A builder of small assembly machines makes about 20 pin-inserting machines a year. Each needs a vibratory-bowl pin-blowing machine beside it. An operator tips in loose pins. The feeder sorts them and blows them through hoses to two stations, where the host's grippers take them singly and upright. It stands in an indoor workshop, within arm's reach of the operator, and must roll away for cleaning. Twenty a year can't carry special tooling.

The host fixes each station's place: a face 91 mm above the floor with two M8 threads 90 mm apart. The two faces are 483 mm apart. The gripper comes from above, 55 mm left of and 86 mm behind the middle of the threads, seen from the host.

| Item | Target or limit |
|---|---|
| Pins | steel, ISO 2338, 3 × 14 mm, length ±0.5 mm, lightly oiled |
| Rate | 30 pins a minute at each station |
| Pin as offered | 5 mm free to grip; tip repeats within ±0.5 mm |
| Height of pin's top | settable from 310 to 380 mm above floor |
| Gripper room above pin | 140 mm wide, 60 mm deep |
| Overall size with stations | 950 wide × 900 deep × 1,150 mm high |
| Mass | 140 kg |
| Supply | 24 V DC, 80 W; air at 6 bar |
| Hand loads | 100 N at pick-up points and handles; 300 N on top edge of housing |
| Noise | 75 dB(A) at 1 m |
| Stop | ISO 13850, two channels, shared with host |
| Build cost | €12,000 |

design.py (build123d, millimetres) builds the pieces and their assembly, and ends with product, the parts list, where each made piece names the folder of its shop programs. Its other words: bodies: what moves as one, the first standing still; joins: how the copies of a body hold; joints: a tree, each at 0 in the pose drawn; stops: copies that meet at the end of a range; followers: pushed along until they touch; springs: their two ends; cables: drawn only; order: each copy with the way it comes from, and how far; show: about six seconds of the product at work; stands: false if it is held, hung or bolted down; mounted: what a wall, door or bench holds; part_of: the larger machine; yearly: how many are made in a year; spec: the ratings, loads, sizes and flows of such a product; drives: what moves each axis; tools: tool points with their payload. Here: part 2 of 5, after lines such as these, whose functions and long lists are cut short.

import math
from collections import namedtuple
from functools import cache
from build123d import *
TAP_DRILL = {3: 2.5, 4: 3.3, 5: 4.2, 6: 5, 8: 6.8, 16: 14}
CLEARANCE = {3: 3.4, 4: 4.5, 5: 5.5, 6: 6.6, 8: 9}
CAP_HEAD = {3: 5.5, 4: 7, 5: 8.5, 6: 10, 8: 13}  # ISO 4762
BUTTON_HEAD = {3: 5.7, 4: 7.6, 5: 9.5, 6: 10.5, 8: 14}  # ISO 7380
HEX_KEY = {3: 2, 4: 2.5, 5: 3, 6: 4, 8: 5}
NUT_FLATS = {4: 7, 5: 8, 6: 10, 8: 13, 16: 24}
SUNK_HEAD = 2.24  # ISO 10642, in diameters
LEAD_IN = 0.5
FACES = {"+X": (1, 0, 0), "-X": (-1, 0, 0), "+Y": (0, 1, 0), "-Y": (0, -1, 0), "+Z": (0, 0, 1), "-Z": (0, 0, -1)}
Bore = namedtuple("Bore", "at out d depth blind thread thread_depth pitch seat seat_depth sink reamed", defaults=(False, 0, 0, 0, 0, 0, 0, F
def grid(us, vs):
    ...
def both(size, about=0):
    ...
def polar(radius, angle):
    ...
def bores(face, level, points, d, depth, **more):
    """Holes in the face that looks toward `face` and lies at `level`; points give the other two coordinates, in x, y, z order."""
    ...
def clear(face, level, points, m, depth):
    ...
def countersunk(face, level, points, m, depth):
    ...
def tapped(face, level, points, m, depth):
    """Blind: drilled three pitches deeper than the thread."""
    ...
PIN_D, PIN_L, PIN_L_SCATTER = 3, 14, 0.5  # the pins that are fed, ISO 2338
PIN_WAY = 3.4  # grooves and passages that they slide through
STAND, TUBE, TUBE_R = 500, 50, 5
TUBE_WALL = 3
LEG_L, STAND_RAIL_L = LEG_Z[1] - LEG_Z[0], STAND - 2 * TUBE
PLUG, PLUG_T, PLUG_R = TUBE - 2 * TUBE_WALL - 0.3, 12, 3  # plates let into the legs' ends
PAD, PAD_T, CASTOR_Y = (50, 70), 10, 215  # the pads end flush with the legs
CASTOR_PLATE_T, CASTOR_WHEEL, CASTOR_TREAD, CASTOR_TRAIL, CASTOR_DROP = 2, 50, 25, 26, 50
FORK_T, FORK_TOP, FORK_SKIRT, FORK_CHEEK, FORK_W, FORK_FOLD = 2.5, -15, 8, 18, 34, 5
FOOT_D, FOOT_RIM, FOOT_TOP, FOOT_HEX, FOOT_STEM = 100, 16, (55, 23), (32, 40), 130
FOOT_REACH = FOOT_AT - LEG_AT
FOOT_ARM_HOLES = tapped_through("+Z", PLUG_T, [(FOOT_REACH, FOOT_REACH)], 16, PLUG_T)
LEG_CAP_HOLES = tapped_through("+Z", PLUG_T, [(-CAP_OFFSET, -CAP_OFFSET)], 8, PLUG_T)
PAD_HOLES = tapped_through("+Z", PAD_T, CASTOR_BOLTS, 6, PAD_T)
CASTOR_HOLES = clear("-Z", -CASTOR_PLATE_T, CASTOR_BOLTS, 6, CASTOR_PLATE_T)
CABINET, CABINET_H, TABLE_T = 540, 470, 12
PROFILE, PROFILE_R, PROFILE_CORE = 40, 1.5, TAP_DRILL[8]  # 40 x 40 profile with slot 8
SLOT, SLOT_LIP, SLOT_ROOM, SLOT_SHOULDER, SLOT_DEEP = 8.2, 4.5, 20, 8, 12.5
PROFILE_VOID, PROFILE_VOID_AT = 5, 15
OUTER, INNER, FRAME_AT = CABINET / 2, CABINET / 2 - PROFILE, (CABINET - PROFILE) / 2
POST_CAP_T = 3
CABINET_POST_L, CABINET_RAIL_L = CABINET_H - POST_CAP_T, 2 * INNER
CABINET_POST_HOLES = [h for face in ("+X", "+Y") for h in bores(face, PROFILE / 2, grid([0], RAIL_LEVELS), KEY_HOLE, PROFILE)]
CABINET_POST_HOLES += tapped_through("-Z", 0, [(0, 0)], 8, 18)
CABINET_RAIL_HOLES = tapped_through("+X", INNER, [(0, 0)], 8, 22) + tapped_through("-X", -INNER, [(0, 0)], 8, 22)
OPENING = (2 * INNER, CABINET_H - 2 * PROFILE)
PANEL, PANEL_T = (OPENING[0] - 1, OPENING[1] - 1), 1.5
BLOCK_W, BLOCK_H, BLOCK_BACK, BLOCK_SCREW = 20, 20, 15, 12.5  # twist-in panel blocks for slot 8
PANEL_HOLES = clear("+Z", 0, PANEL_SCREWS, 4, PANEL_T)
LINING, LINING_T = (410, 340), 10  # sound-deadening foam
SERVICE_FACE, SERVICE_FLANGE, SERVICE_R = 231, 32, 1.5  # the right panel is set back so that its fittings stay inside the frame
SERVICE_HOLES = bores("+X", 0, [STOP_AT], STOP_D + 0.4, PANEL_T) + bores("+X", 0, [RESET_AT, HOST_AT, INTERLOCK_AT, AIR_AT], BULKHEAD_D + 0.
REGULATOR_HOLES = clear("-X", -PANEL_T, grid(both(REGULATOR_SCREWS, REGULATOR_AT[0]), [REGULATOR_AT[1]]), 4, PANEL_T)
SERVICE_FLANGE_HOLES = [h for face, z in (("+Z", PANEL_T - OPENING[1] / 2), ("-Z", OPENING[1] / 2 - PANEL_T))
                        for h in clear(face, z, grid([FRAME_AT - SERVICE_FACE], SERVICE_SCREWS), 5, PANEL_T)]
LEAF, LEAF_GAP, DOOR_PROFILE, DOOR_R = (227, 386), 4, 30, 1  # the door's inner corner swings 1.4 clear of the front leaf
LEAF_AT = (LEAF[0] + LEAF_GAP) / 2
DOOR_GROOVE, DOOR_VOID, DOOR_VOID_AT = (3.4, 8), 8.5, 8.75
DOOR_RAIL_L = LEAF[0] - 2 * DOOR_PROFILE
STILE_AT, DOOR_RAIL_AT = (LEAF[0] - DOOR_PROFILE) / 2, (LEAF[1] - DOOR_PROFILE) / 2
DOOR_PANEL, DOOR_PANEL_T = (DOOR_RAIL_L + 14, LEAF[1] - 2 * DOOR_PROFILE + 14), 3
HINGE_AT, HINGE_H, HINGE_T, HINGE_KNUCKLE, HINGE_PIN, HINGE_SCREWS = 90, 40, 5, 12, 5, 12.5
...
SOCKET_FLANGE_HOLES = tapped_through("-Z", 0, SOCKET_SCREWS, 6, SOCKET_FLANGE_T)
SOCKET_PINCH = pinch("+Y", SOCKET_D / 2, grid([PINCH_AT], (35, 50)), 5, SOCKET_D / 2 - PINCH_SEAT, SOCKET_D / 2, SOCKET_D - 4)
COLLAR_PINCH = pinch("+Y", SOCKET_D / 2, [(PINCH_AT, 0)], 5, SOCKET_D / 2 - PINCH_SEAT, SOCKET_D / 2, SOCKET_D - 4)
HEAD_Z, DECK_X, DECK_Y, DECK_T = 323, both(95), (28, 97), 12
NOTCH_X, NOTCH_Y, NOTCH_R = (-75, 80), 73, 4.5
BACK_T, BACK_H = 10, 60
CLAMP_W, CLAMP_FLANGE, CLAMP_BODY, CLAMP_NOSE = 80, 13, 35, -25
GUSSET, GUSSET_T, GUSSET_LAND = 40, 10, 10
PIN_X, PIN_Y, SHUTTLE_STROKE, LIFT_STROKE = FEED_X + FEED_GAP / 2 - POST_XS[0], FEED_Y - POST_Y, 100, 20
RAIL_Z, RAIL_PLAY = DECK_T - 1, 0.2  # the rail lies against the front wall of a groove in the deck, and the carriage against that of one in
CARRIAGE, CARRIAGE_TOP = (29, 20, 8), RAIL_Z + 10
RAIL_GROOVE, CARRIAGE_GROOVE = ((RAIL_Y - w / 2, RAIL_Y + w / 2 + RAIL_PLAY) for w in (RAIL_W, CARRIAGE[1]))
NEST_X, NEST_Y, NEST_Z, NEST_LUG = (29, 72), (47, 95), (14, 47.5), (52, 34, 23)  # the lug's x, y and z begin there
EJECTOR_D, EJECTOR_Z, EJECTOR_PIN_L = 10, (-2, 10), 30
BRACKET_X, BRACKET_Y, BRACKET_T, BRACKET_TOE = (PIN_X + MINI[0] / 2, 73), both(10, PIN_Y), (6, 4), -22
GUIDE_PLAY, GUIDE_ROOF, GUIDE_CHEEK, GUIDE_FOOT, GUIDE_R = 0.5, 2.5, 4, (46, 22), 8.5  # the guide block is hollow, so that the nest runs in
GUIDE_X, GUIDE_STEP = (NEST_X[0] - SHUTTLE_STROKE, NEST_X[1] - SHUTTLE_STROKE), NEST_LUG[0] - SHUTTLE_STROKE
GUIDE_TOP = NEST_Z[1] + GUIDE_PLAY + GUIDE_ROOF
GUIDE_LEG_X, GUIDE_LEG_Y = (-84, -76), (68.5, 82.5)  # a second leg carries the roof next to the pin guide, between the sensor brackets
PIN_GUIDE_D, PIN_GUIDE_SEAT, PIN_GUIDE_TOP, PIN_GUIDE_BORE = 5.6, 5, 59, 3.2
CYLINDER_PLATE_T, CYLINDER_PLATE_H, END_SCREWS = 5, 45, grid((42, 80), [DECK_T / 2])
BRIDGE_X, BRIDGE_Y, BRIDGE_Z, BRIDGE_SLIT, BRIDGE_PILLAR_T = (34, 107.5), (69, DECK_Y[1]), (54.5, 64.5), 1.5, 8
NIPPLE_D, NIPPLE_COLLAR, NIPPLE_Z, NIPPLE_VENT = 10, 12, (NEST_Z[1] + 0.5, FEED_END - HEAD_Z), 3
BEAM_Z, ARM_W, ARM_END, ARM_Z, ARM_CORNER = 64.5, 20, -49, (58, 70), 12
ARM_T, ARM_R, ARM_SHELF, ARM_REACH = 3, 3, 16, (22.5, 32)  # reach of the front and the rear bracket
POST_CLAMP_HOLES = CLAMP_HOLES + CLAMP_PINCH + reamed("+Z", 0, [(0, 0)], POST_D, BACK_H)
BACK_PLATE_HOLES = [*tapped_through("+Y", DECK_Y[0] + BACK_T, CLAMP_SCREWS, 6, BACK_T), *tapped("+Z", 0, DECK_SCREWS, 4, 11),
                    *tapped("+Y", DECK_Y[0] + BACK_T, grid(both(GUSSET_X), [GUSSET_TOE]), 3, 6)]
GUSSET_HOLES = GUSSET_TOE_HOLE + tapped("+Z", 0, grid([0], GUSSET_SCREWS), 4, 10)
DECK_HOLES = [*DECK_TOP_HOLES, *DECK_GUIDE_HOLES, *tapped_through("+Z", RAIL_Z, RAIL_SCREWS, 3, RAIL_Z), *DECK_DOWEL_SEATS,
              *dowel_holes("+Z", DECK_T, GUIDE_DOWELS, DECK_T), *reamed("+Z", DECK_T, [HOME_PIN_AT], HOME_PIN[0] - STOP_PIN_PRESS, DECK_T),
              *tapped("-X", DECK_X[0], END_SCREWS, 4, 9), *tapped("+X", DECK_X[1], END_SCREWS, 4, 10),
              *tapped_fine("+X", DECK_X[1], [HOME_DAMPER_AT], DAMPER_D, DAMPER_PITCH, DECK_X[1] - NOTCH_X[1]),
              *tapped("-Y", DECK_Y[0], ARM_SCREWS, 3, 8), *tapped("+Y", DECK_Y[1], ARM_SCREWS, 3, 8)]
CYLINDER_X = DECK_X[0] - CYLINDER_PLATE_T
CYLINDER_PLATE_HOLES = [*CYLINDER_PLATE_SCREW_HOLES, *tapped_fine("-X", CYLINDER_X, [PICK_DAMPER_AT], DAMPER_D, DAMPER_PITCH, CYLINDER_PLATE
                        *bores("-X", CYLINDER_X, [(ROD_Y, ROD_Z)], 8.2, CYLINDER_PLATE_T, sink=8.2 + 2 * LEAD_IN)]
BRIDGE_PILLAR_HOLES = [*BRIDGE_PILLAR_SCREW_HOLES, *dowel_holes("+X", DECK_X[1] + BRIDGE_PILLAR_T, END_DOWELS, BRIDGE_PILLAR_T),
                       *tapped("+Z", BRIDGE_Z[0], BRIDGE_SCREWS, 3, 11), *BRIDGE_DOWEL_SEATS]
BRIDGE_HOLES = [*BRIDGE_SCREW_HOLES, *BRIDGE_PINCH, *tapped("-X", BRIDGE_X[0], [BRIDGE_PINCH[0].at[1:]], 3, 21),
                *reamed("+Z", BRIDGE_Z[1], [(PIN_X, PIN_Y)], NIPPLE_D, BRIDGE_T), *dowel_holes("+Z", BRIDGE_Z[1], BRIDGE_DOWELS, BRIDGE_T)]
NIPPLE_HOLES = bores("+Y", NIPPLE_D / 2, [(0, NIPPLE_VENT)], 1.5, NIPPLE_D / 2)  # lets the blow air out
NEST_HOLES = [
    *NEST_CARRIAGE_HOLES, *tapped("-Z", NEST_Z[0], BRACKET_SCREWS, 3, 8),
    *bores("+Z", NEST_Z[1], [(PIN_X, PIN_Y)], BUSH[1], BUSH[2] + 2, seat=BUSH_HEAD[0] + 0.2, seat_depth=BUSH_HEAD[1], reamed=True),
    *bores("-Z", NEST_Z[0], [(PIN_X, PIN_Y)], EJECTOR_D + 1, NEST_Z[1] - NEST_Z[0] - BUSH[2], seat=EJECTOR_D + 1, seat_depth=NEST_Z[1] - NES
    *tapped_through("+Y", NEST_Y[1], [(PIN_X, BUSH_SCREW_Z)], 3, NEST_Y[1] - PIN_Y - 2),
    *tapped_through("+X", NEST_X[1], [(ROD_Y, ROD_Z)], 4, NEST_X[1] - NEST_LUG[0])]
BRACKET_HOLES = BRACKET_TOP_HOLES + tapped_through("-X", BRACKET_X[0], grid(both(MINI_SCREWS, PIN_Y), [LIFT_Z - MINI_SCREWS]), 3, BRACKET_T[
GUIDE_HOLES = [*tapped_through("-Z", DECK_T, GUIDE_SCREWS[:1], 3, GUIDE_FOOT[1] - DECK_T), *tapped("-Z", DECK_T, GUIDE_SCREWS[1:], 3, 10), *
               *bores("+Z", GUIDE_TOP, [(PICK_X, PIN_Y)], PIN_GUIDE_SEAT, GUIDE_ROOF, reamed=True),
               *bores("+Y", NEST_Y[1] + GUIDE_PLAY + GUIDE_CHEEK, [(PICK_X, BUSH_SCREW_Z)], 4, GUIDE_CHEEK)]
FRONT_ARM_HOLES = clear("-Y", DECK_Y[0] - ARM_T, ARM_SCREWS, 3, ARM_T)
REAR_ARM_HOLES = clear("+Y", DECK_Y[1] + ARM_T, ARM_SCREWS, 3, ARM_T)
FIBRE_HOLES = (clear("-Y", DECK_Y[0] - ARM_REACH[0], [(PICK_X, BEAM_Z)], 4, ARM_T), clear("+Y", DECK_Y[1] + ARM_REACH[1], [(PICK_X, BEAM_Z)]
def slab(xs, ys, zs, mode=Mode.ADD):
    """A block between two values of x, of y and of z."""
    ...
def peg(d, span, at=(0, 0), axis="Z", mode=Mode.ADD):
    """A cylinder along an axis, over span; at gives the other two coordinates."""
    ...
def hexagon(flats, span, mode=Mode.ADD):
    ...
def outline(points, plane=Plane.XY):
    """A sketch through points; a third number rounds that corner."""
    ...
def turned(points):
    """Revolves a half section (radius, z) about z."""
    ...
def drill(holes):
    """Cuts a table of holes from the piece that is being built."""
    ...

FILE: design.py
# ================================================================ stand
def square_tube(length):
    with BuildPart() as tube:
        with BuildSketch():
            RectangleRounded(TUBE, TUBE, TUBE_R)
            RectangleRounded(TUBE - 2 * TUBE_WALL, TUBE - 2 * TUBE_WALL, TUBE_R - TUBE_WALL, mode=Mode.SUBTRACT)
        extrude(amount=length / 2, both=True)
    return tube.part


def make_leg():
    return square_tube(LEG_L)


def make_stand_rail():
    return square_tube(STAND_RAIL_L)


def flat_plate(size, span, radius, holes=()):
    with BuildPart() as plate:
        with BuildSketch(Plane.XY.offset(span[0])):
            RectangleRounded(*size, radius)
        extrude(amount=span[1] - span[0])
        drill(holes)
    return plate.part


def make_foot_plate():
    """Backs the leg's walls where the foot's arm is welded on."""
    return flat_plate((PLUG, PLUG), (0, PLUG_T), PLUG_R)


def make_foot_arm(holes=FOOT_ARM_HOLES):
    """Notched to fit the leg's outer corner; its origin is on the leg's axis."""
    leg, tip = TUBE / 2, FOOT_REACH + TUBE / 2
    with BuildPart() as arm:
        extrude(outline([(leg, -leg), (tip, tip - TUBE), (tip, tip, TUBE / 2), (tip - TUBE, tip), (-leg, leg), (leg, leg)]), PLUG_T, dir=(0, 0, 1))
        drill(holes)
    return arm.part


def make_leg_cap(holes=LEG_CAP_HOLES):
    return flat_plate((PLUG, PLUG), (0, PLUG_T), PLUG_R, holes)


def make_castor_pad(holes=PAD_HOLES):
    return flat_plate(PAD, (0, PAD_T), 2, holes)


def cable_slot(grown=0):
    with BuildSketch() as slot:
        with Locations((sum(CABLE_SLOT_X) / 2, CABLE_SLOT_Y)):
            RectangleRounded(CABLE_SLOT_X[1] - CABLE_SLOT_X[0] + 2 * grown, CABLE_SLOT_W + 2 * grown, 8 + grown)
    return slot.sketch


def make_table(holes=TABLE_HOLES):
    with BuildPart() as table:
        with BuildSketch():
            RectangleRounded(CABINET, CABINET, PROFILE_R)
        extrude(amount=-TABLE_T)
        extrude(cable_slot(), -TABLE_T, mode=Mode.SUBTRACT)
        drill([*TABLE_CUT_HOLES, *holes])
    return table.part


# ================================================================ cabinet
def profile_section():
    face, room = PROFILE / 2, SLOT_ROOM / 2
    half = [(face, SLOT / 2), (face - SLOT_LIP, SLOT / 2), (face - SLOT_LIP, room), (face - SLOT_SHOULDER, room),
            (face - SLOT_DEEP, room - SLOT_DEEP + SLOT_SHOULDER)]
    with BuildSketch() as section:
        RectangleRounded(PROFILE, PROFILE, PROFILE_R)
        with PolarLocations(0, 4):
            Polygon(*half, *[(x, -y) for x, y in half[::-1]], align=None, mode=Mode.SUBTRACT)
        with GridLocations(2 * PROFILE_VOID_AT, 2 * PROFILE_VOID_AT, 2, 2):
            Rectangle(PROFILE_VOID, PROFILE_VOID, mode=Mode.SUBTRACT)
        Circle(PROFILE_CORE / 2, mode=Mode.SUBTRACT)
    return section.sketch


def make_cabinet_post():
    with BuildPart() as post:
        extrude(profile_section(), CABINET_POST_L)
        drill(CABINET_POST_HOLES)
    return post.part


def make_cabinet_rail():
    with BuildPart() as rail:
        extrude(Plane.YZ * profile_section(), CABINET_RAIL_L / 2, both=True)
        drill(CABINET_RAIL_HOLES)
    return rail.part


def make_rear_panel():
    return flat_plate(PANEL, (-PANEL_T, 0), 1, PANEL_HOLES)


def make_front_panel():
    with BuildPart() as panel:
        add(make_rear_panel())
        drill(FRONT_TUBE_HOLES)
    return panel.part


def make_rear_lining():
    return flat_plate(LINING, (-LINING_T, 0), 5)


def make_front_lining():
    with BuildPart() as lining:
        add(make_rear_lining())
        with BuildSketch(), Locations((FEED_X, FRONT_TUBE_AT[0][1] + 2)):
            RectangleRounded(*LINING_WINDOW, 5)
        extrude(amount=-LINING_T, mode=Mode.SUBTRACT)
    return lining.part


def make_service_panel():
    top, inner, tip, r = OPENING[1] / 2, OPENING[1] / 2 - PANEL_T, SERVICE_FLANGE - PANEL_T, SERVICE_R
    section = [(tip, top), (-PANEL_T, top, r + PANEL_T), (-PANEL_T, -top, r + PANEL_T), (tip, -top), (tip, -inner), (0, -inner, r), (0, inner, r), (tip, inner)]
    with BuildPart() as panel:
        extrude(outline(section, Plane.XZ), PANEL[0] / 2, both=True)
        drill(SERVICE_HOLES + REGULATOR_HOLES + SERVICE_FLANGE_HOLES)
    return panel.part


def door_section():
    """Three closed faces; the panel's groove looks toward +y."""
    with BuildSketch() as section:
        RectangleRounded(DOOR_PROFILE, DOOR_PROFILE, DOOR_R)
        with Locations((0, (DOOR_PROFILE - DOOR_GROOVE[1]) / 2)):
            Rectangle(*DOOR_GROOVE, mode=Mode.SUBTRACT)
        with GridLocations(2 * DOOR_VOID_AT, 2 * DOOR_VOID_AT, 2, 2):
            Rectangle(DOOR_VOID, DOOR_VOID, mode=Mode.SUBTRACT)
        Circle(TAP_DRILL[5] / 2, mode=Mode.SUBTRACT)
    return section.sketch


def door_bar(length, holes):
    with BuildPart() as bar:
        extrude(door_section(), length / 2, both=True)
        drill(holes)
    return bar.part


def make_door_stile():
    return door_bar(LEAF[1], STILE_HOLES)


def make_hinge_stile():
    return door_bar(LEAF[1], HINGE_STILE_HOLES)


def make_door_rail():
    return door_bar(DOOR_RAIL_L, DOOR_RAIL_HOLES)


def leaf_panel(side, holes):
    with BuildPart() as panel:
        with BuildSketch():
            RectangleRounded(*DOOR_PANEL, 2)
            with Locations((side * PULL_AT, 0)):
                RectangleRounded(*PULL_CUTOUT, 1, mode=Mode.SUBTRACT)
        extrude(amount=DOOR_PANEL_T / 2, both=True)
        drill(holes)
    return panel.part


def make_door_panel():
    return leaf_panel(1, DOOR_PANEL_HOLES)


def make_leaf_panel():
    return leaf_panel(-1, LEAF_PANEL_HOLES)


def make_sight_pane():
    return flat_plate(PANE, (-PANE_T, 0), 3)


def make_leaf_fixing(holes=FIXING_HOLES):
    with BuildPart() as fixing:
        slab((0, FIXING_T), FIXING_Y, both(FIXING_H / 2))
        slab((-FIXING_STEP, 0), (1, FIXING_Y[1]), both(FIXING_H / 2))
        drill(holes)
    return fixing.part


def make_lid(holes=LID_HINGE_HOLES + LID_HANDLE_HOLES):
    """Its front edge is notched round the hinges' barrels."""
    with BuildPart() as lid:
        with BuildSketch():
            with Locations((0, LID_Y)):
                RectangleRounded(*LID, 3)
            with Locations(grid(LID_HINGES, [-INNER])):
                RectangleRounded(LID_HINGE_W + 2 * LID_NOTCH_R, 2 * BARREL_BACK + BARREL_D + 1, LID_NOTCH_R, mode=Mode.SUBTRACT)
        extrude(amount=-LID_T)
        drill(holes)
    return lid.part


def make_lid_rest():
    with BuildPart() as rest:
        peg(2 * REST_R, (0, REST_T))
        chamfer(rest.edges().filter_by(GeomType.CIRCLE), LEAD_IN)
        drill(REST_HOLE)
    return rest.part


# ================================================================ bowl and drive
def half_turn(k):
    """Centre x, wall radius, start angle and sweep of the spiral's half circle k; the pins climb anticlockwise."""
    back = HALF_TURNS[-1] - k
    return (TRACK_STEP / 4 * (1 if back % 2 else -1), OUTLET_R + GUTTER_AT - TRACK_STEP / 4 - back * TRACK_STEP / 2,
            180 * (back % 2), 180 if back else REJECT_ANGLES[1])


def track_line(k):
    """Start height and rise a turn of half circle k: the track leaves the floor flush and at its full width."""
    return (BOWL_FLOOR + k * TRACK_RISE / 2, TRACK_RISE) if k >= 0 else (BOWL_FLOOR, 0)


def gutter_line(k):
    """The same for the gutter's bottom, which sinks into the floor over the half circle before the track."""
    return (track_line(k)[0] - GUTTER_DEEP, TRACK_RISE) if k >= 0 else (BOWL_FLOOR + 0.2, -2 * (GUTTER_DEEP + 0.2))


def along_spiral(k, section, z, rise):
    """What a section, given by its distances inside the wall and its heights over that line, sweeps out on half circle k."""
    centre, radius, start, swept = half_turn(k)
    over = 10
    with BuildPart() as room:
        face = outline([(radius - p[0], z - rise * over / 360 + p[1], *p[2:]) for p in section], Plane.XZ.rotated((0, 0, -over)))
        if rise:
            climb = Edge.make_helix(abs(rise), abs(rise) * (swept + 2 * over) / 360, radius).rotate(Axis.Z, -over)
            sweep(face, climb if rise > 0 else climb.mirror(Plane.XY), is_frenet=True)
        else:
            revolve(face, Axis.Z)
        Cylinder(radius, 4 * BOWL_H, arc_size=swept, align=None, mode=Mode.INTERSECT)
    return room.part.moved(Pos(centre, 0) * Rot(0, 0, start))


BANK_SLOPE = math.tan(math.radians(TRACK_BANK))
GUTTER_CORNER = (GUTTER_AT - GUTTER_R, GUTTER_R * (1 - BANK_SLOPE - 1 / math.cos(math.radians(TRACK_BANK))))
GUTTER = [(*GUTTER_CORNER, GUTTER_R), (GUTTER_CORNER[0] + TRACK_STEP, GUTTER_CORNER[1] + TRACK_STEP * BANK_SLOPE),
          (GUTTER_CORNER[0] + TRACK_STEP, 2 * GUTTER_R), (GUTTER_CORNER[0], 2 * GUTTER_R)]
TRACK_ROOM = [(-3, 0), (TRACK_STEP + 5, 0), (TRACK_STEP + 5, BOWL_H), (-3, BOWL_H)]
REJECT_CENTRE, LAST_WALL = half_turn(HALF_TURNS[-1])[:2]
REJECT_R = LAST_WALL - REJECT_LEDGE - REJECT_D / 2
FUNNEL_MOUTH = shifted([polar(r, REJECT_ANGLES[1]) for r in (LAST_WALL, LAST_WALL - FUNNEL_W)], (REJECT_CENTRE, 0))
OUTLET_WALLS = [[start, (x, FUNNEL_END), (x, OUTLET_END - 4)] for start, x in zip(FUNNEL_MOUTH, both(OUTLET_W / 2, -OUTLET_R))]


def reject_scallop():
    with BuildLine() as middle:
        CenterArc((REJECT_CENTRE, 0), REJECT_R, REJECT_ANGLES[0], REJECT_ANGLES[1] - REJECT_ANGLES[0])
    with BuildSketch(Plane.XY.offset(REJECT_Z)) as scallop:
        SlotArc(middle.edge(), REJECT_D)
    return scallop.sketch


def bowl_blank():
    with BuildPart() as blank:
        turned([(SPIGOT_D / 2 + LEAD_IN, 0), (BOWL_FOOT_R, 0), (BOWL_R, BOWL_H - BOWL_RIM), (BOWL_R, BOWL_H), (BOWL_WELL_R, BOWL_H),
                (BOWL_WELL_R, BOWL_FLOOR), (SPIGOT_D / 2, BOWL_FLOOR), (SPIGOT_D / 2, LEAD_IN)])
    return blank.part


def make_bowl():
    with BuildPart() as bowl:
        add(bowl_blank())
        for k in HALF_TURNS:
            add(along_spiral(k, TRACK_ROOM, *track_line(k)), mode=Mode.SUBTRACT)
        for k in HALF_TURNS[1:]:
            add(along_spiral(k, GUTTER, *gutter_line(k)), mode=Mode.SUBTRACT)
        extrude(reject_scallop(), BOWL_H, dir=(0, 0, 1), mode=Mode.SUBTRACT)
        slab((-BOWL_R - 1, -BOWL_WELL_R), OUTLET_SEAT_Y, (OUTLET_Z[1], BOWL_H), Mode.SUBTRACT)  # seat of the outlet cover
        extrude(outline(OUTLET_WALLS[0] + OUTLET_WALLS[1][::-1], Plane.XY.offset(OUTLET_Z[0])), BOWL_H, dir=(0, 0, 1), mode=Mode.SUBTRACT)
        notch = [(-BOWL_R, OUTLET_END), (BOWL_NOTCH, OUTLET_END, BOWL_NOTCH_R), (BOWL_NOTCH, -BOWL_R), (-BOWL_R, -BOWL_R)]
        extrude(outline(notch), BOWL_H, dir=(0, 0, 1), mode=Mode.SUBTRACT)  # room for the feed track
        drill(BOWL_FLOOR_HOLES + BOWL_RIM_HOLES)
    return bowl.part


def make_bowl_cone():
    with BuildPart() as cone:
        turned([(CLEARANCE[8] / 2, 0), (CONE_D / 2, 0), (CONE_D / 2, CONE_EDGE), (CONE_TOP_D / 2, CONE_H), (CLEARANCE[8] / 2, CONE_H)])
    return cone.part


def make_wiper():
    t = WIPER_T
    section = [(-WIPER_FOOT, 0), (-t, 0, t), (-t, -WIPER_DROP), (0, -WIPER_DROP), (0, t, 2 * t), (-WIPER_FOOT, t)]
    with BuildPart() as wiper:
        extrude(outline(section, Plane.YZ), WIPER_L, dir=(1, 0, 0))
        drill(WIPER_HOLES)
    return wiper.part


def make_outlet_cover():
    with BuildPart() as cover:
        slab(OUTLET_COVER_X, OUTLET_COVER_Y, (OUTLET_Z[1], OUTLET_Z[1] + WIPER_T))
        fillet(cover.edges().filter_by(Axis.Z), 1)
        drill(OUTLET_COVER_HOLES)
    return cover.part


def make_drive_base(holes=BASE_HOLES + BASE_RIM_HOLES):
    with BuildPart() as base:
        peg(BASE_D, (-BASE_H, 0))
        chamfer(base.edges().filter_by(GeomType.CIRCLE), BASE_EDGE)
        drill(holes)
    return base.part


def make_carrier(holes=CARRIER_HOLES):
    r, spigot = CARRIER_D / 2, SPIGOT_D / 2 - 0.025
    with BuildPart() as carrier:
        turned([(0, -CARRIER_T), (r - 1, -CARRIER_T), (r, 1 - CARRIER_T), (r, -1), (r - 1, 0), (spigot, 0), (spigot, SPIGOT_H - LEAD_IN),
                (spigot - LEAD_IN, SPIGOT_H), (0, SPIGOT_H)])
        drill(holes)
    return carrier.part


def make_spring_block(holes=SPRING_BLOCK_HOLES + SPRING_SEAT_HOLES):
    lean = math.tan(math.radians(LEAF_LEAN))
    toe = PACK_SEAT.Y + PACK_SEAT.Z * lean
    with BuildPart() as block:
        extrude(outline([(SPRING_BLOCK_HEEL, 0), (toe, 0), (toe - SPRING_BLOCK_H * lean, SPRING_BLOCK_H), (SPRING_BLOCK_HEEL, SPRING_BLOCK_H)], Plane.YZ),
                SPRING_W / 2, both=True)
        drill(holes)
    return block.part


def make_leaf_spring():
    """Straight at rest: it is a flexure, which swings both ways."""
    with BuildPart() as leaf:
        with BuildSketch():
            RectangleRounded(SPRING_W, SPRING_SPAN + SPRING_PAD, 2)
            with GridLocations(SPRING_WAIST + SPRING_W, 0, 2, 1):
                RectangleRounded(SPRING_W, SPRING_SPAN - SPRING_PAD, (SPRING_W - SPRING_WAIST) / 2, mode=Mode.SUBTRACT)
        extrude(amount=SPRING_T)
        drill(SPRING_HOLES)
    return leaf.part


def spring_pad(t, hole):
    return flat_plate((SPRING_W, SPRING_PAD), (0, t), 2, bores("+Z", t, grid(SPRING_BOLTS, [0]), hole, t))


def make_spring_spacer():
    return spring_pad(SPACER_T, 6.2)


def make_spring_clamp():
    return spring_pad(CLAMP_T, CLEARANCE[6])


def make_magnet_stilt():
    with BuildPart() as stilt:
        peg(STILT_D, (0, STILT_L))
        chamfer(stilt.edges().filter_by(GeomType.CIRCLE), LEAD_IN)
        drill(clear("+Z", STILT_L, [(0, 0)], 8, STILT_L))
    return stilt.part


def make_magnet_plate(holes=MAGNET_HOLES):
    with BuildPart() as plate:
        peg(MAGNET_PLATE_D, (-MAGNET_PLATE_T, 0))
        drill([*STILT_HOLES, *holes])
    return plate.part


def make_drive_shroud():
    gap = math.degrees(SHROUD_SEAM / SHROUD_R)
    with BuildPart() as shroud:
        with BuildSketch(Plane.XZ.rotated((0, 0, gap / 2))), Locations((SHROUD_R + SHROUD_T / 2, SHROUD_H / 2 - SHROUD_DROP)):
            Rectangle(SHROUD_T, SHROUD_H)
        revolve(axis=Axis.Z, revolution_arc=360 - gap)
        drill(SHROUD_HOLES)
    return shroud.part

# ================================================================ separator and tubes
def make_pillar(holes=PILLAR_BORE + PILLAR_PINCH + PILLAR_FOOT_HOLES, slit=True):
    top, (front, rear) = PILLAR_HEAD / 2, PILLAR_COLUMN
    side = [(PILLAR_NOSE, top), (PILLAR_NOSE, -top), (front, -top, PILLAR_FILLET), (front, PILLAR_FOOT), (rear, PILLAR_FOOT), (rear, top, 2 * PILLAR_FILLET)]
    with BuildPart() as pillar:
        extrude(outline(side, Plane.YZ), PILLAR_T / 2, both=True)
        drill(holes)
        if slit:
            slab(both(PILLAR_T), (PILLAR_NOSE, 0), both(PILLAR_SLIT / 2), Mode.SUBTRACT)
    return pillar.part


def make_track_rod(holes=TRACK_ROD_HOLES):
    with BuildPart() as rod:
        peg(TRACK_ROD_D - POST_PLAY, TRACK_ROD_X, axis="X")
        chamfer(rod.edges().filter_by(GeomType.CIRCLE), LEAD_IN)
        slab((-TRACK_W / 2 - 0.1, TRACK_ROD_X[1]), both(TRACK_ROD_D), (TRACK_ROD_FLAT, TRACK_ROD_D), Mode.SUBTRACT)
        drill(holes)
    return rod.part


FLARE_WALL = [(PIN_WAY / 2, TRACK_TOP + 1 - TRACK_FLARE[1]), (TRACK_FLARE[0] / 2, TRACK_TOP + 1)]


def make_feed_track(holes=TRACK_HOLES, groove=True):
    """Its upper end is cut plumb, to face the bowl's outlet."""
    side = [(BODY_Y[1], TRACK_Z[0]), *[(TRACK_TOP + z * SLOPE_SIN / SLOPE_COS, z) for z in TRACK_Z], (BODY_Y[1], TRACK_Z[1])]
    with BuildPart() as track:
        extrude(outline(side, Plane.YZ), TRACK_W / 2, both=True)
        if groove:
            half = [(PIN_WAY / 2, 0), *FLARE_WALL]
            extrude(outline(half + [(-x, y) for x, y in half[::-1]], Plane.XY.offset(-PIN_WAY / 2)), PIN_WAY + 1, dir=(0, 0, 1), mode=Mode.SUBTRACT)
            peg(QUEUE_RELIEF[0], both(QUEUE_RELIEF[1], TRACK_Z[1]), (0, QUEUE_SENSOR_Y), mode=Mode.SUBTRACT)
        slab((TRACK_RELIEF[0], TRACK_W), (TRACK_RELIEF[1], TRACK_TOP + 5), TRACK_Z, Mode.SUBTRACT)
        drill(holes)
    return track.part


def make_track_cover(holes=TRACK_COVER_HOLES + VENT_HOLES + QUEUE_SENSOR_HOLE + JET_PORT + JET_HOLE):
    with BuildPart() as cover:
        slab(both(TRACK_W / 2), TRACK_COVER_Y, (TRACK_Z[1], TRACK_Z[1] + TRACK_COVER_T))
        drill(holes)
    return cover.part


def make_separator_body(holes=SEPARATOR_HOLES):
    with BuildPart() as body:
        slab(BODY_X, BODY_Y, BODY_Z)
        slab((BODY_X[1], SHELF_END), both(SHELF_W / 2), (BODY_Z[0], -MINI[0] / 2))  # carries the cylinder
        slab(both(TRACK_W / 2), (BODY_Y[1], TONGUE_END), (BODY_Z[0], TRACK_Z[0]))  # is screwed under the track
        corners = [(BODY_X[1], y) for y in both(SHELF_W / 2)] + [(x, BODY_Y[1]) for x in both(TRACK_W / 2)]
        fillet([body.edges().filter_by(Axis.Z).sort_by_distance((x, y, BODY_Z[0]))[0] for x, y in corners], 5)
        slab(BODY_X, both((SLIDE_W + SLIDE_PLAY) / 2), both(SLIDE_H / 2), Mode.SUBTRACT)
        drill(holes)
    return body.part


def ramp_notch(x, over=0.2):
    """The two ramps of the pocket at x, drawn on a little past the slide's face."""
    run_out = (RAMP_APEX + over) / math.tan(math.radians(RAMP_ANGLE))
    return outline([(x - run_out, SLIDE_W / 2 + over), (x, SLIDE_W / 2 - RAMP_APEX, RAMP_R), (x + run_out, SLIDE_W / 2 + over)])


def make_separator_slide(holes=SLIDE_HOLES, stock=0):
    """Two pockets: one fills from the track while the other is blown out."""
    with BuildPart() as slide:
        slab(SLIDE_X, both(SLIDE_W / 2 + stock), both((SLIDE_H - SLIDE_PLAY) / 2 + stock))
        with BuildSketch(), Locations((sum(STOP_SLOT) / 2, 0)):
            SlotOverall(STOP_SLOT[1] - STOP_SLOT[0], STOP_SLOT_W)
        extrude(amount=SLIDE_H, both=True, mode=Mode.SUBTRACT)
        for x in POCKETS:
            extrude(ramp_notch(x), SLIDE_H, both=True, mode=Mode.SUBTRACT)
        drill(holes)
    return slide.part


def make_separator_cover():
    with BuildPart() as cover:
        slab(BODY_X, COVER_Y, (BODY_Z[1], BODY_Z[1] + COVER_T))
        fillet(cover.edges().filter_by(Axis.Z), 1)
        drill(SEPARATOR_COVER_HOLES)
    return cover.part


def make_rod_guard(holes=ROD_GUARD_HOLES):
    """Bent from sheet: it lies on the cover, and beyond a neck that frees the bends it hoods the rod."""
    t, y, toe, (start, end), under = GUARD_T, GUARD_Y, GUARD_TOE, GUARD_X, BODY_Z[1] + COVER_T
    hood = [(-y, toe), (-y, under + t, 2 * t), (y, under + t, 2 * t), (y, toe), (y - t, toe), (y - t, under, t), (t - y, under, t), (t - y, toe)]
    with BuildPart() as guard:
        extrude(outline(hood, Plane.YZ.offset(start)), end - start, dir=(1, 0, 0))
        slab((start - GUARD_RELIEF, start), both(y - 2 * t), (under, under + t))
        slab((BODY_X[0], start - GUARD_RELIEF), COVER_Y, (under, under + t))
        drill(holes)
    return guard.part


def make_slide_cap(holes=SLIDE_CAP_HOLES + SLIDE_CAP_VENT):
    """The slide's free end runs out into it; a small hole lets the air in and out."""
    with BuildPart() as cap:
        slab(SLIDE_CAP_X, SLIDE_CAP_Y, (BODY_Z[0], BODY_Z[1] + COVER_T))
        with BuildSketch(Plane.YZ.offset(SLIDE_CAP_X[1])):
            RectangleRounded(*SLIDE_CAP_ROOM[:2], 3)
        extrude(amount=-SLIDE_CAP_ROOM[2], mode=Mode.SUBTRACT)
        drill(holes)
    return cap.part


def stub_cone(bore):
    """How deep a mouth's cone runs into that bore."""
    return (STUB_MOUTH - bore) / 2 / math.tan(math.radians(STUB_CONE / 2))


def make_hose_stub():
    """Its shank bottoms in the separator; the feed tube is pushed over its other end."""
    bore, r, stub, top = OUTLET_BORE / 2, FEED_D / 2, STUB[0] / 2, STUB_SHANK + STUB[1]
    with BuildPart() as body:
        turned([(bore, stub_cone(OUTLET_BORE)), (STUB_MOUTH / 2, 0), (r - 0.3, 0), (r, 0.3), (r, STUB_SHANK), (stub, STUB_SHANK),
                (stub, top - LEAD_IN), (stub - LEAD_IN, top), (bore, top)])
    return body.part


FEED_DROP, FEED_RUN = FEED_BEND_Z - FEED_END, SEPARATOR_AT + BODY_Y[0] + SOCKET_DEEP - STUB_SHANK
FEED_TOP = (0, BEND_TOP[0] - FEED_Y + FEED_RUN * SLOPE_COS, BEND_TOP[1] - FEED_END + FEED_RUN * SLOPE_SIN)
# The hose's ends are drawn with the bore that the stubs stretch them to, but without their swelling
FEED_ENDS = [Bore(at, out, STUB[0] - STUB_GRIP, STUB[1]) for at, out in (((0, 0, 0), FACES["-Z"]), (FEED_TOP, (0, SLOPE_COS, SLOPE_SIN)))]


def make_feed_tube():
    """From its lower end up and round the bend to the separator."""
    with BuildPart() as tube:
        with BuildLine(Plane.YZ):
            drop = Line((0, 0), (0, FEED_DROP))
            bend = JernArc(drop @ 1, drop % 1, FEED_R, FEED_SLOPE - 90)
            PolarLine(bend @ 1, FEED_RUN, FEED_SLOPE)
        with BuildSketch():
            Circle(FEED_D / 2)
            Circle(FEED_D / 2 - FEED_WALL, mode=Mode.SUBTRACT)
        sweep()
        drill(FEED_ENDS)
    return tube.part


# ================================================================ controller
def case_side(inset=0):
    depth, top = CASE[0] - inset, CASE[2] / 2 - inset
    return [(-inset, -top), (-inset, top), (-depth, top, CASE_R - inset), (-depth, -top)]


def make_controller_case():
    front, rim = -CASE[1] / 2, CASE[1] / 2 - CASE_LID_T
    posts = [(BOARD_AT[0] + y, BOARD_AT[1] + x) for x, y in BOARD_SCREWS]
    with BuildPart() as case:
        extrude(outline(case_side(), Plane.XZ.offset(-front)), rim - front, dir=(0, 1, 0))
        extrude(outline(case_side(CASE_WALL), Plane.XZ.offset(-front - CASE_WALL)), CASE[1], dir=(0, 1, 0), mode=Mode.SUBTRACT)
        with BuildSketch(Plane.YZ):  # mounting tabs
            with GridLocations(0, CASE[2] + TAB_L - 1, 1, 2):
                RectangleRounded(TAB_W, TAB_L + 1, 0.9)
            with Locations(TAB_SCREWS):
                SlotOverall(TAB_SLOT, CLEARANCE[4], mode=Mode.SUBTRACT)
        extrude(amount=-CASE_WALL)
        for at in CASE_LID_SCREWS:
            peg(BOSS_D + 1, (front, rim), at, "Y")
        for at in posts:
            peg(BOSS_D, (front, BOARD_Y), at, "Y")
        drill([*bores("+Y", rim, CASE_LID_SCREWS, BOSS_PILOT, 11), *bores("+Y", BOARD_Y, posts, BOSS_PILOT, BOARD_RISE + 0.6),
               *bores("+X", 0, [ENTRY_AT], ENTRY_LIP[0] + 2, CASE_WALL), *bores("+Z", CASE[2] / 2, [KNOB_AT], 7.3, CASE_WALL)])
        slab((-CASE[0], CASE_WALL - CASE[0]), both(8), both(2, KEYPAD_Z), Mode.SUBTRACT)  # the keypad's ribbon comes in here
    return case.part


def make_controller_lid():
    with BuildPart() as lid:
        extrude(outline(case_side(), Plane.XZ.offset(-CASE[1] / 2)), CASE_LID_T, dir=(0, -1, 0))
        drill(CASE_LID_HOLES)
    return lid.part


def make_controller_hanger(holes=HANGER_TAPS):
    (toe, top), t = HANGER_Z, HANGER_T
    section = [(0, toe), (t, toe), (t, top - t, HANGER_R), (HANGER_FOOT, top - t), (HANGER_FOOT, top), (0, top, HANGER_R + t)]
    with BuildPart() as hanger:
        extrude(outline(section, Plane.XZ), HANGER_W / 2, both=True)
        drill([*HANGER_FOOT_HOLES, *HANGER_ENTRY, *holes])
    return hanger.part


BOARD_HOLES = bores("+Z", BOARD_T, BOARD_SCREWS, BOARD_HOLE, BOARD_T)


def make_control_board():
    with BuildPart() as board:
        slab(both(BOARD[0] / 2), both(BOARD[1] / 2), (0, BOARD_T))
        drill(BOARD_HOLES)
    return board.part


# ================================================================ fixture
def make_base_plate(holes=HOST_HOLES + BASE_PLATE_HOLES):
    with BuildPart() as plate:
        slab(both(BASE_PLATE[0] / 2), both(BASE_PLATE[1] / 2), (-BASE_PLATE_T, 0))
        chamfer(plate.edges().filter_by(Axis.Z), BASE_PLATE_CORNER)
        drill(holes)
    return plate.part


def make_socket():
    bore, r, flange = POST_D / 2, SOCKET_D / 2, SOCKET_FLANGE / 2
    with BuildPart() as socket:
        turned([(bore, 0), (flange, 0), (flange, SOCKET_FLANGE_T), (r, SOCKET_FLANGE_T), (r, SOCKET_H), (bore + LEAD_IN, SOCKET_H), (bore, SOCKET_H - LEAD_IN)])
        slab(both(SOCKET_FLANGE), both(BASE_PLATE[1] / 2), (0, SOCKET_H), Mode.INTERSECT)
        drill(SOCKET_FLANGE_HOLES + SOCKET_PINCH)
        slab((SOCKET_CUT_END, flange), both(flange), SOCKET_CUT, Mode.SUBTRACT)
        slab((0, flange), both(SLIT / 2), (SOCKET_CUT[1], SOCKET_H), Mode.SUBTRACT)
        peg(SLIT, (0, flange), (0, SOCKET_CUT[1] - 0.3), "X", Mode.SUBTRACT)
    return socket.part


def make_post():
    with BuildPart() as post:
        peg(POST_D - POST_PLAY, (0, POST_L))
        chamfer(post.edges().filter_by(GeomType.CIRCLE), LEAD_IN)
    return post.part


def make_collar():
    with BuildPart() as collar:
        peg(SOCKET_D, both(COLLAR_H / 2))
        peg(POST_D, both(COLLAR_H), mode=Mode.SUBTRACT)
        chamfer(collar.edges().filter_by(GeomType.CIRCLE), LEAD_IN)
        drill(COLLAR_PINCH)
        slab((0, SOCKET_D), both(SLIT / 2), both(COLLAR_H), Mode.SUBTRACT)
    return collar.part


def make_post_clamp(holes=POST_CLAMP_HOLES, slit=True):
    with BuildPart() as clamp:
        slab(both(CLAMP_W / 2), (DECK_Y[0] - CLAMP_FLANGE, DECK_Y[0]), (-BACK_H, 0))
        slab(both(CLAMP_BODY / 2), (CLAMP_NOSE, DECK_Y[0]), (-BACK_H, 0))
        drill(holes)
        if slit:
            slab(both(SLIT / 2), (CLAMP_NOSE, 0), (-BACK_H, 0), Mode.SUBTRACT)
    return clamp.part


def make_back_plate(holes=BACK_PLATE_HOLES):
    with BuildPart() as plate:
        slab(DECK_X, (DECK_Y[0], DECK_Y[0] + BACK_T), (-BACK_H, 0))
        drill(holes)
    return plate.part


def make_gusset(holes=GUSSET_HOLES):
    y = DECK_Y[0] + BACK_T
    with BuildPart() as gusset:
        extrude(outline([(y, 0), (y, -GUSSET), (y + GUSSET_LAND, -GUSSET), (y + GUSSET, -GUSSET_LAND), (y + GUSSET, 0)], Plane.YZ), GUSSET_T / 2, both=True)
        drill(holes)
    return gusset.part


def make_deck(holes=DECK_HOLES):
    """The lift travels in the notch at the rear."""
    (x0, x1), (y0, y1) = DECK_X, DECK_Y
    plan = [(x0, y0), (x1, y0), (x1, y1), (NOTCH_X[1], y1), (NOTCH_X[1], NOTCH_Y, NOTCH_R), (NOTCH_X[0], NOTCH_Y, NOTCH_R), (NOTCH_X[0], y1), (x0, y1)]
    with BuildPart() as deck:
        extrude(outline(plan), DECK_T)
        slab(DECK_X, RAIL_GROOVE, (RAIL_Z, DECK_T), Mode.SUBTRACT)
        drill(holes)
    return deck.part


def make_cylinder_plate(holes=CYLINDER_PLATE_HOLES):
    with BuildPart() as plate:
        slab((CYLINDER_X, DECK_X[0]), DECK_Y, (0, CYLINDER_PLATE_H))
        drill(holes)
    return plate.part


def make_bridge_pillar(holes=BRIDGE_PILLAR_HOLES):
    with BuildPart() as pillar:
        slab((DECK_X[1], DECK_X[1] + BRIDGE_PILLAR_T), DECK_Y, (0, BRIDGE_Z[0]))
        drill(holes)
    return pillar.part


def make_bridge(holes=BRIDGE_HOLES, slit=True):
    with BuildPart() as bridge:
        slab(BRIDGE_X, BRIDGE_Y, BRIDGE_Z)
        drill(holes)
        if slit:
            slab(both(BRIDGE_SLIT / 2, PIN_X), (BRIDGE_Y[0], PIN_Y), BRIDGE_Z, Mode.SUBTRACT)
    return bridge.part


NIPPLE_L, NIPPLE_SHANK = NIPPLE_Z[1] - NIPPLE_Z[0], BRIDGE_Z[1] - NIPPLE_Z[0]


def make_nipple(holes=NIPPLE_HOLES):
    """Its collar stands on the bridge and sets the gap to the nest; the feed tube is pushed over its stub."""
    bore, r, collar, stub, top = PIN_WAY / 2, (NIPPLE_D - POST_PLAY) / 2, NIPPLE_COLLAR / 2, STUB[0] / 2, NIPPLE_L + STUB[1]
    with BuildPart() as nipple:
        turned([(bore, 0), (r - LEAD_IN, 0), (r, LEAD_IN), (r, NIPPLE_SHANK), (collar, NIPPLE_SHANK), (collar, NIPPLE_L), (stub, NIPPLE_L), (stub, top),
                (STUB_MOUTH / 2, top), (bore, top - stub_cone(PIN_WAY))])
        drill(holes)
    return nipple.part


def make_nest(holes=NEST_HOLES):
    with BuildPart() as nest:
        slab(NEST_X, NEST_Y, NEST_Z)
        slab((NEST_LUG[0], NEST_X[1]), (NEST_LUG[1], NEST_Y[0]), (NEST_LUG[2], NEST_Z[1]))  # takes the floating joint
        slab(NEST_X, CARRIAGE_GROOVE, (NEST_Z[0], CARRIAGE_TOP), Mode.SUBTRACT)
        drill(holes)
    return nest.part


def make_guide_block(holes=GUIDE_HOLES):
    """Covers the nest at the pick-up end and carries the pin guide."""
    (x0, x1), rear, roof = GUIDE_X, NEST_Y[1] + GUIDE_PLAY, GUIDE_TOP - GUIDE_ROOF
    tail, (front, back) = GUIDE_LEG_X[0], GUIDE_LEG_Y
    plan = [(GUIDE_STEP, DECK_Y[0]), (x1, DECK_Y[0]), (x1, rear + GUIDE_CHEEK), (x0, rear + GUIDE_CHEEK), (x0, back, GUIDE_R), (tail, back), (tail, front),
            (x0, front, GUIDE_R), (x0, NEST_Y[0]), (GUIDE_STEP, NEST_Y[0], GUIDE_R)]  # round inside corners
    with BuildPart() as guide:
        extrude(outline(plan, Plane.XY.offset(DECK_T)), GUIDE_TOP - DECK_T, dir=(0, 0, 1))
        slab(GUIDE_X, (rear, rear + GUIDE_CHEEK), (DECK_T, NEST_Z[0] + GUIDE_PLAY), Mode.SUBTRACT)
        slab((GUIDE_X[0], GUIDE_STEP), (DECK_Y[0], rear), (DECK_T, roof), Mode.SUBTRACT)
        slab((GUIDE_LEG_X[1], x1), (GUIDE_FOOT[0], rear), (DECK_T, roof), Mode.SUBTRACT)
        slab(GUIDE_X, (NEST_LUG[1] - GUIDE_PLAY, rear), (GUIDE_FOOT[1], roof), Mode.SUBTRACT)
        drill(holes)
    return guide.part


PIN_GUIDE_H = PIN_GUIDE_TOP - GUIDE_TOP


def make_pin_guide():
    bore, seat, r, toe = PIN_GUIDE_BORE / 2, PIN_GUIDE_SEAT / 2 - 0.02, PIN_GUIDE_D / 2, 0.1 - GUIDE_ROOF
    with BuildPart() as guide:
        turned([(bore + 0.3, toe), (seat - 0.2, toe), (seat, toe + 0.2), (seat, 0), (r, 0), (r, PIN_GUIDE_H), (bore, PIN_GUIDE_H), (bore, toe + 0.3)])
    return guide.part


EJECTOR_H, EJECTOR_THREAD, EJECTOR_BORE = EJECTOR_Z[1] - EJECTOR_Z[0], ROD_GRIP + 1, PIN_D - 0.03


def make_ejector_foot():
    """Screws on the lift's rod; a hardened dowel is pressed into its top and butts on the rod's end, which sets its height."""
    with BuildPart() as foot:
        peg(EJECTOR_D, (0, EJECTOR_H))
        chamfer(foot.edges().filter_by(GeomType.CIRCLE), LEAD_IN)
        peg(EJECTOR_BORE, (0, EJECTOR_H), mode=Mode.SUBTRACT)
        drill([h._replace(depth=EJECTOR_THREAD + 1.1) for h in tapped("-Z", 0, [(0, 0)], 4, EJECTOR_THREAD)])
    return foot.part


def make_lift_bracket(holes=BRACKET_HOLES):
    with BuildPart() as bracket:
        slab(BRACKET_X, BRACKET_Y, (NEST_Z[0] - BRACKET_T[1], NEST_Z[0]))
        slab((BRACKET_X[0], BRACKET_X[0] + BRACKET_T[0]), BRACKET_Y, (BRACKET_TOE, NEST_Z[0]))
        drill(holes)
    return bracket.part


def sensor_bracket(edge, way, reach, holes):
    """A strip that is screwed to the deck's edge, cranked outward and carried up to the beam."""
    t, r, x0 = ARM_T, ARM_R, DECK_X[0]
    crank = [(0, 0), (t, 0), (t, ARM_SHELF - t, r), (reach, ARM_SHELF - t, r + t), (reach, ARM_Z[1]), (reach - t, ARM_Z[1]), (reach - t, ARM_SHELF, r), (0, ARM_SHELF, r + t)]
    front = [(x0, 0), (x0 + ARM_W, 0), (x0 + ARM_W, ARM_Z[0], 1), (ARM_END, ARM_Z[0], 1), (ARM_END, ARM_Z[1], 1), (x0 + ARM_CORNER, ARM_Z[1]), (x0, ARM_Z[1] - ARM_CORNER)]
    with BuildPart() as bracket:
        extrude(outline([(edge + way * p[0], *p[1:]) for p in crank], Plane.YZ.offset(x0)), ARM_END - x0, dir=(1, 0, 0))
        extrude(outline(front, Plane.XZ.offset(-edge)), reach, both=True, mode=Mode.INTERSECT)
        drill(holes)
    return bracket.part


def make_front_sensor_bracket():
    return sensor_bracket(DECK_Y[0], -1, ARM_REACH[0], FRONT_ARM_HOLES + FIBRE_HOLES[0])


def make_rear_sensor_bracket():
    return sensor_bracket(DECK_Y[1], 1, ARM_REACH[1], REAR_ARM_HOLES + FIBRE_HOLES[1])


# ================================================================ standard parts
def shank(m, length):
    return [(m / 2, 0.1 * m - length), (0.4 * m, -length), (0, -length)]


@cache
def cap_screw(m, length):
    r = CAP_HEAD[m] / 2
    with BuildPart() as screw:
        turned([(0, m), (0.9 * r, m), (r, 0.9 * m), (r, 0), (m / 2, 0), *shank(m, length)])
        hexagon(HEX_KEY[m] * 1.25, (0.45 * m, m), Mode.SUBTRACT)
    return screw.part


@cache
def button_screw(m, length):
    r, h = BUTTON_HEAD[m] / 2, 0.55 * m
    with BuildPart() as screw:
        turned([(0, h), (0.41 * r, h), (0.9 * r, 0.4 * h), (r, 0.15 * h), (r, 0), (m / 2, 0), *shank(m, length)])
        hexagon(HEX_KEY[m] * 0.95, (0.4 * h, h), Mode.SUBTRACT)
    return screw.part


@cache
def sunk_screw(m, length):
    r = SUNK_HEAD * m / 2
    with BuildPart() as screw:
        turned([(0, 0), (r, 0), (m / 2, m / 2 - r), *shank(m, length)])
        hexagon(HEX_KEY[m], (-0.4 * m, 0), Mode.SUBTRACT)
    return screw.part


@cache
def set_screw(m, length):
    with BuildPart() as screw:
        turned([(0, 0), (m / 2, 0), *shank(m, length)])
        hexagon(m / 2, (-0.39 * length, 0), Mode.SUBTRACT)
    return screw.part


@cache
def tapping_screw(length):
    with BuildPart() as screw:
        turned([(0, 2.2), (1.8, 2.2), (2.8, 1.2), (2.8, 0), (1.45, 0), (1.45, 1.5 - length), (0.4, -length), (0, -length)])
        slab(both(1.4), both(0.3), (1, 2.2), Mode.SUBTRACT)
        slab(both(0.3), both(1.4), (1, 2.2), Mode.SUBTRACT)
    return screw.part


@cache
def nut(m, height, flats=None):
    flats = flats or NUT_FLATS[m]
    corner = flats / math.sqrt(3)
    with BuildPart() as body:
        turned([(m / 2, 0), (flats / 2, 0), (corner + 0.1, 0.1 * m), (corner + 0.1, height - 0.1 * m), (flats / 2, height), (m / 2, height)])
        hexagon(flats, (0, height), Mode.INTERSECT)
    return body.part


def lock_nut(m, height):
    """ISO 10511: a nylon collar stands on the hexagon."""
    with BuildPart() as body:
        add(nut(m, 0.8 * m))
        turned([(m / 2, 0.8 * m), (0.47 * NUT_FLATS[m], 0.8 * m), (0.4 * NUT_FLATS[m], height), (m / 2, height)])
    return body.part


def make_flange_nut():
    """DIN 6923, M8."""
    with BuildPart() as body:
        add(nut(8, 8))
        turned([(4, 0), (8.95, 0), (8.95, 1.2), (6.5, 2.3), (4, 2.3)])
    return body.part


@cache
def dowel(d, length):
    with BuildPart() as pin:
        peg(d, (0, length))
        chamfer(pin.edges().filter_by(GeomType.CIRCLE), 0.1 * d)
    return pin.part


def washer(bore, d, t):
    with BuildPart() as ring:
        peg(d, (0, t))
        peg(bore, (0, t), mode=Mode.SUBTRACT)
    return ring.part


def make_hammer_nut():
    """For slot 8 of a 40 profile, M5: the groove runs along x and the lips' underside is z = 0."""
    with BuildPart() as body:
        extrude(outline([(-9.5, 0), (-9.5, -2.5), (-7, -5), (7, -5), (9.5, -2.5), (9.5, 0)], Plane.YZ), 3.9, both=True)
        slab(both(3.9), both(3.9), (0, 2.2))
        peg(5, both(6), mode=Mode.SUBTRACT)
    return body.part


def make_panel_block():
    """Its foot twists into slot 8 and clamps the lips; the panel lies on its +y face."""
    face = PROFILE / 2 - PANEL_T
    with BuildPart() as block:
        slab(both(BLOCK_W / 2), (-BLOCK_BACK, face), (0, BLOCK_H))
        slab(both(4), both(SLOT / 2 - 0.05), (-SLOT_LIP, 0))
        slab(both(4), both(8), (-SLOT_LIP - 3, -SLOT_LIP))
        peg(4, (face - 10, face), (0, BLOCK_SCREW), "Y", Mode.SUBTRACT)
    return block.part


def make_post_cap():
    with BuildPart() as cap:
        add(flat_plate((PROFILE, PROFILE), (0, POST_CAP_T), PROFILE_R))
        peg(PROFILE_CORE + 0.04, (-8, 0))
    return cap.part


def make_levelling_foot():
    with BuildPart() as foot:
        turned([(0, 0), (FOOT_D / 2, 0), (FOOT_D / 2, FOOT_RIM), (FOOT_TOP[0] / 2, FOOT_TOP[1]), (8, FOOT_TOP[1]), (8, FOOT_STEM - 1), (7, FOOT_STEM), (0, FOOT_STEM)])
        hexagon(NUT_FLATS[16], FOOT_HEX)
    return foot.part


def make_castor_plate():
    with BuildPart() as plate:
        add(flat_plate(PAD, (-CASTOR_PLATE_T, 0), 4, CASTOR_HOLES))
        turned([(0, -1), (12, -1), (12, -5), (17, -5), (21, -7), (22, -9), (24, -9), (24, -11.5), (22, -11.5), (23, -15), (4, -15), (4, -19), (7, -19), (7, -21), (0, -21)])
    return plate.part

def make_castor_fork():
    """Pressed from sheet: a round skirt under the race runs down to the two cheeks that carry the axle."""
    t, top, half, axle = FORK_T, FORK_TOP, FORK_W / 2, (CASTOR_TRAIL, -CASTOR_DROP)
    r, cheek, fold = PAD[0] / 2, both(FORK_CHEEK / 2, CASTOR_TRAIL), top - 1.5
    skirt = [(-r - 1, top), (-r - 1, top - FORK_SKIRT), (-8, top - FORK_SKIRT, 3), (cheek[0] - 1, axle[1] - 2), (cheek[0] + 1, axle[1] - 2), (cheek[0] + 1, top - t), (r + 1, top - t), (r + 1, top)]
    stirrup = [(-half, -80), (-half, fold, FORK_FOLD), (half, fold, FORK_FOLD), (half, -80), (half - t, -80), (half - t, fold - t, FORK_FOLD - t), (t - half, fold - t, FORK_FOLD - t), (t - half, -80)]
    with BuildPart() as cheeks:
        extrude(outline(stirrup, Plane.XZ.offset(-cheek[0])), FORK_CHEEK, dir=(0, 1, 0))
        with BuildSketch(Plane.YZ):
            SlotCenterPoint((CASTOR_TRAIL, top), axle, FORK_CHEEK + 0.2)
        extrude(amount=half, both=True, mode=Mode.INTERSECT)
    with BuildPart() as fork:
        turned([(4.05, top), (r, top, 1), (r, -80), (r - t, -80), (r - t, top - t), (7.5, top - t), (7.5, -18.95), (4.05, -18.95)])  # the king pin's head holds it
        extrude(outline(skirt, Plane.YZ), r + 1, both=True, mode=Mode.INTERSECT)
        add(cheeks.part)
        peg(6, both(half + 6), axle, "X")
        for x in both(half + 2):  # the axle's nuts
            with BuildSketch(Plane.YZ.offset(x)), Locations(axle):
                RegularPolygon(6, 6, major_radius=False, rotation=90)
            extrude(amount=2.2, both=True)
    return fork.part


def make_castor_wheel():
    with BuildPart() as wheel:
        peg(CASTOR_WHEEL, both(CASTOR_TREAD / 2), axis="X")
        fillet(wheel.edges().filter_by(GeomType.CIRCLE), 4)
        peg(6.1, both(CASTOR_TREAD), axis="X", mode=Mode.SUBTRACT)
    return wheel.part


HINGE_SCREW_Y = (FRAME_AT - HINGE_Y, LEAF_AT + STILE_AT - HINGE_Y)
HINGE_HOLES = [countersunk("-X", HINGE_KNUCKLE / 2 - HINGE_T, grid([y], both(HINGE_SCREWS)), 5, HINGE_T) for y in HINGE_SCREW_Y]


def hinge_leaf(k):
    """Leaf 0 lies on the post and carries the pin, leaf 1 on the door; the origin is on the pin's axis."""
    way, r, step = 1 - 2 * k, HINGE_KNUCKLE / 2, HINGE_H / 4
    section = [(r, way * 0.5), (r, way * HINGE_REACH[k]), (r - 2.5, way * HINGE_REACH[k]), (r - HINGE_T, way * (HINGE_REACH[k] - 5)), (r - HINGE_T, way * 0.5)]
    with BuildPart() as leaf:
        extrude(outline(section), HINGE_H / 2, both=True)
        peg(HINGE_KNUCKLE - 0.1, both(HINGE_H / 2))
        for n in (1 - k, 3 - k):
            peg(HINGE_KNUCKLE + 0.6, ((n - 2) * step - 0.05, (n - 1) * step + 0.05), mode=Mode.SUBTRACT)
        peg(HINGE_PIN + 0.1 * k, both(HINGE_H / 2), mode=Mode.SUBTRACT if k else Mode.ADD)
        drill(HINGE_HOLES[k])
    return leaf.part


def make_rail_leaf():
    """Half of a torque hinge, about the middle of its barrel: it hangs on the rail and carries the pin, whose key ends the swing."""
    half, r = LID_HINGE_W / 2, BARREL_D / 2
    with BuildPart() as leaf:
        slab(both(half), (-BARREL_BACK, LID_LEAF_T - BARREL_BACK), (-LID_LEAF_REACH[0], 0))
        peg(BARREL_D, both(half), axis="X")
        peg(BARREL_D + 0.6, both(half / 2 + 0.05), axis="X", mode=Mode.SUBTRACT)
        peg(BARREL_PIN, both(half), axis="X")
        add(barrel_sector(r - 1.5, 10, 0, 30))
        drill(RAIL_LEAF_HOLES)
    return leaf.part


def make_lid_leaf():
    """The other half lies under the lid."""
    half, r, under = LID_HINGE_W / 2, BARREL_D / 2, (LID_UNDER - LID_LEAF_T, LID_UNDER)
    with BuildPart() as leaf:
        slab(both(half), (r + 0.5, LID_LEAF_REACH[1]), under)
        slab(both(half / 2), (0, r + 1), under)
        peg(BARREL_D, both(half / 2), axis="X")
        peg(BARREL_PIN + 0.06, both(half), axis="X", mode=Mode.SUBTRACT)
        add(barrel_sector(r - 1.4, 10.4, -LID_OPEN, 35), mode=Mode.SUBTRACT)
        drill(LID_LEAF_HOLES)
    return leaf.part


def barrel_sector(radius, length, start, end):
    """About x, between two angles that count from +y toward +z."""
    return Solid.make_cylinder(radius, length, Plane.YZ.offset(-length / 2).rotated((start, 0, 0)), end - start)


def make_flush_pull():
    """Its scoop curves down from one side of the mouth and runs under the lip on the other."""
    cup, (w, h), floor = (PULL_CUTOUT[0] - 1, PULL_CUTOUT[1] - 1), PULL_MOUTH, 2 - PULL_DEEP
    near, lip = both(w / 2, PULL_MOUTH_AT)
    far, end = cup[0] / 2 - 2, h / 2 - PULL_T
    with BuildPart() as scoop:
        with BuildSketch(Plane.XZ):
            with BuildLine():
                Polyline((lip, floor), (far, floor), (far, 0), (lip, 0), (lip, PULL_T), (near, PULL_T))
                TangentArc((lip, floor), (near, PULL_T), tangent=(-1, 0))
            make_face()
        extrude(amount=h / 2, both=True)
        extrude(outline([(-h / 2, PULL_T), (-end, 0), (-end, floor), (end, floor), (end, 0), (h / 2, PULL_T)], Plane.YZ), w, both=True, mode=Mode.INTERSECT)
    with BuildPart() as pull:
        with BuildSketch():
            RectangleRounded(*PULL_BEZEL, 6)
        extrude(amount=PULL_T)
        chamfer(pull.faces().sort_by(Axis.Z)[-1].edges(), 3)
        add(flat_plate(cup, (-PULL_DEEP, 0), 2))
        add(scoop.part, mode=Mode.SUBTRACT)
        drill(bores("-Z", 0, PULL_SCREWS, 3, PULL_T - 1))
    return pull.part


def make_shell_handle():
    w = SHELL_CUP[0] / 2
    with BuildPart() as handle:
        extrude(outline([(-w, 0), (w, 0), (w, SHELL_RISE, SHELL_RISE - 1), (-w, SHELL_RISE, 5)], Plane.XZ), SHELL_CUP[1] / 2, both=True)
        fillet([e for e in handle.edges() if abs(e.center().Y) > SHELL_CUP[1] / 2 - 1 and e.center().Z > 0.1], 4.5)
        extrude(outline([(2 - w, 0), (w - 2, 0), (w - 2, SHELL_RISE - 2, SHELL_RISE - 3), (2 - w, SHELL_RISE - 2, 3)], Plane.XZ), SHELL_CUP[1] / 2 - 5, both=True, mode=Mode.SUBTRACT)
        add(flat_plate(SHELL_FLANGE, (0, 2), 6))
        for at in PULL_SCREWS:
            peg(10, (0, SHELL_BOSS), at)
        drill(SHELL_HOLES)
    return handle.part
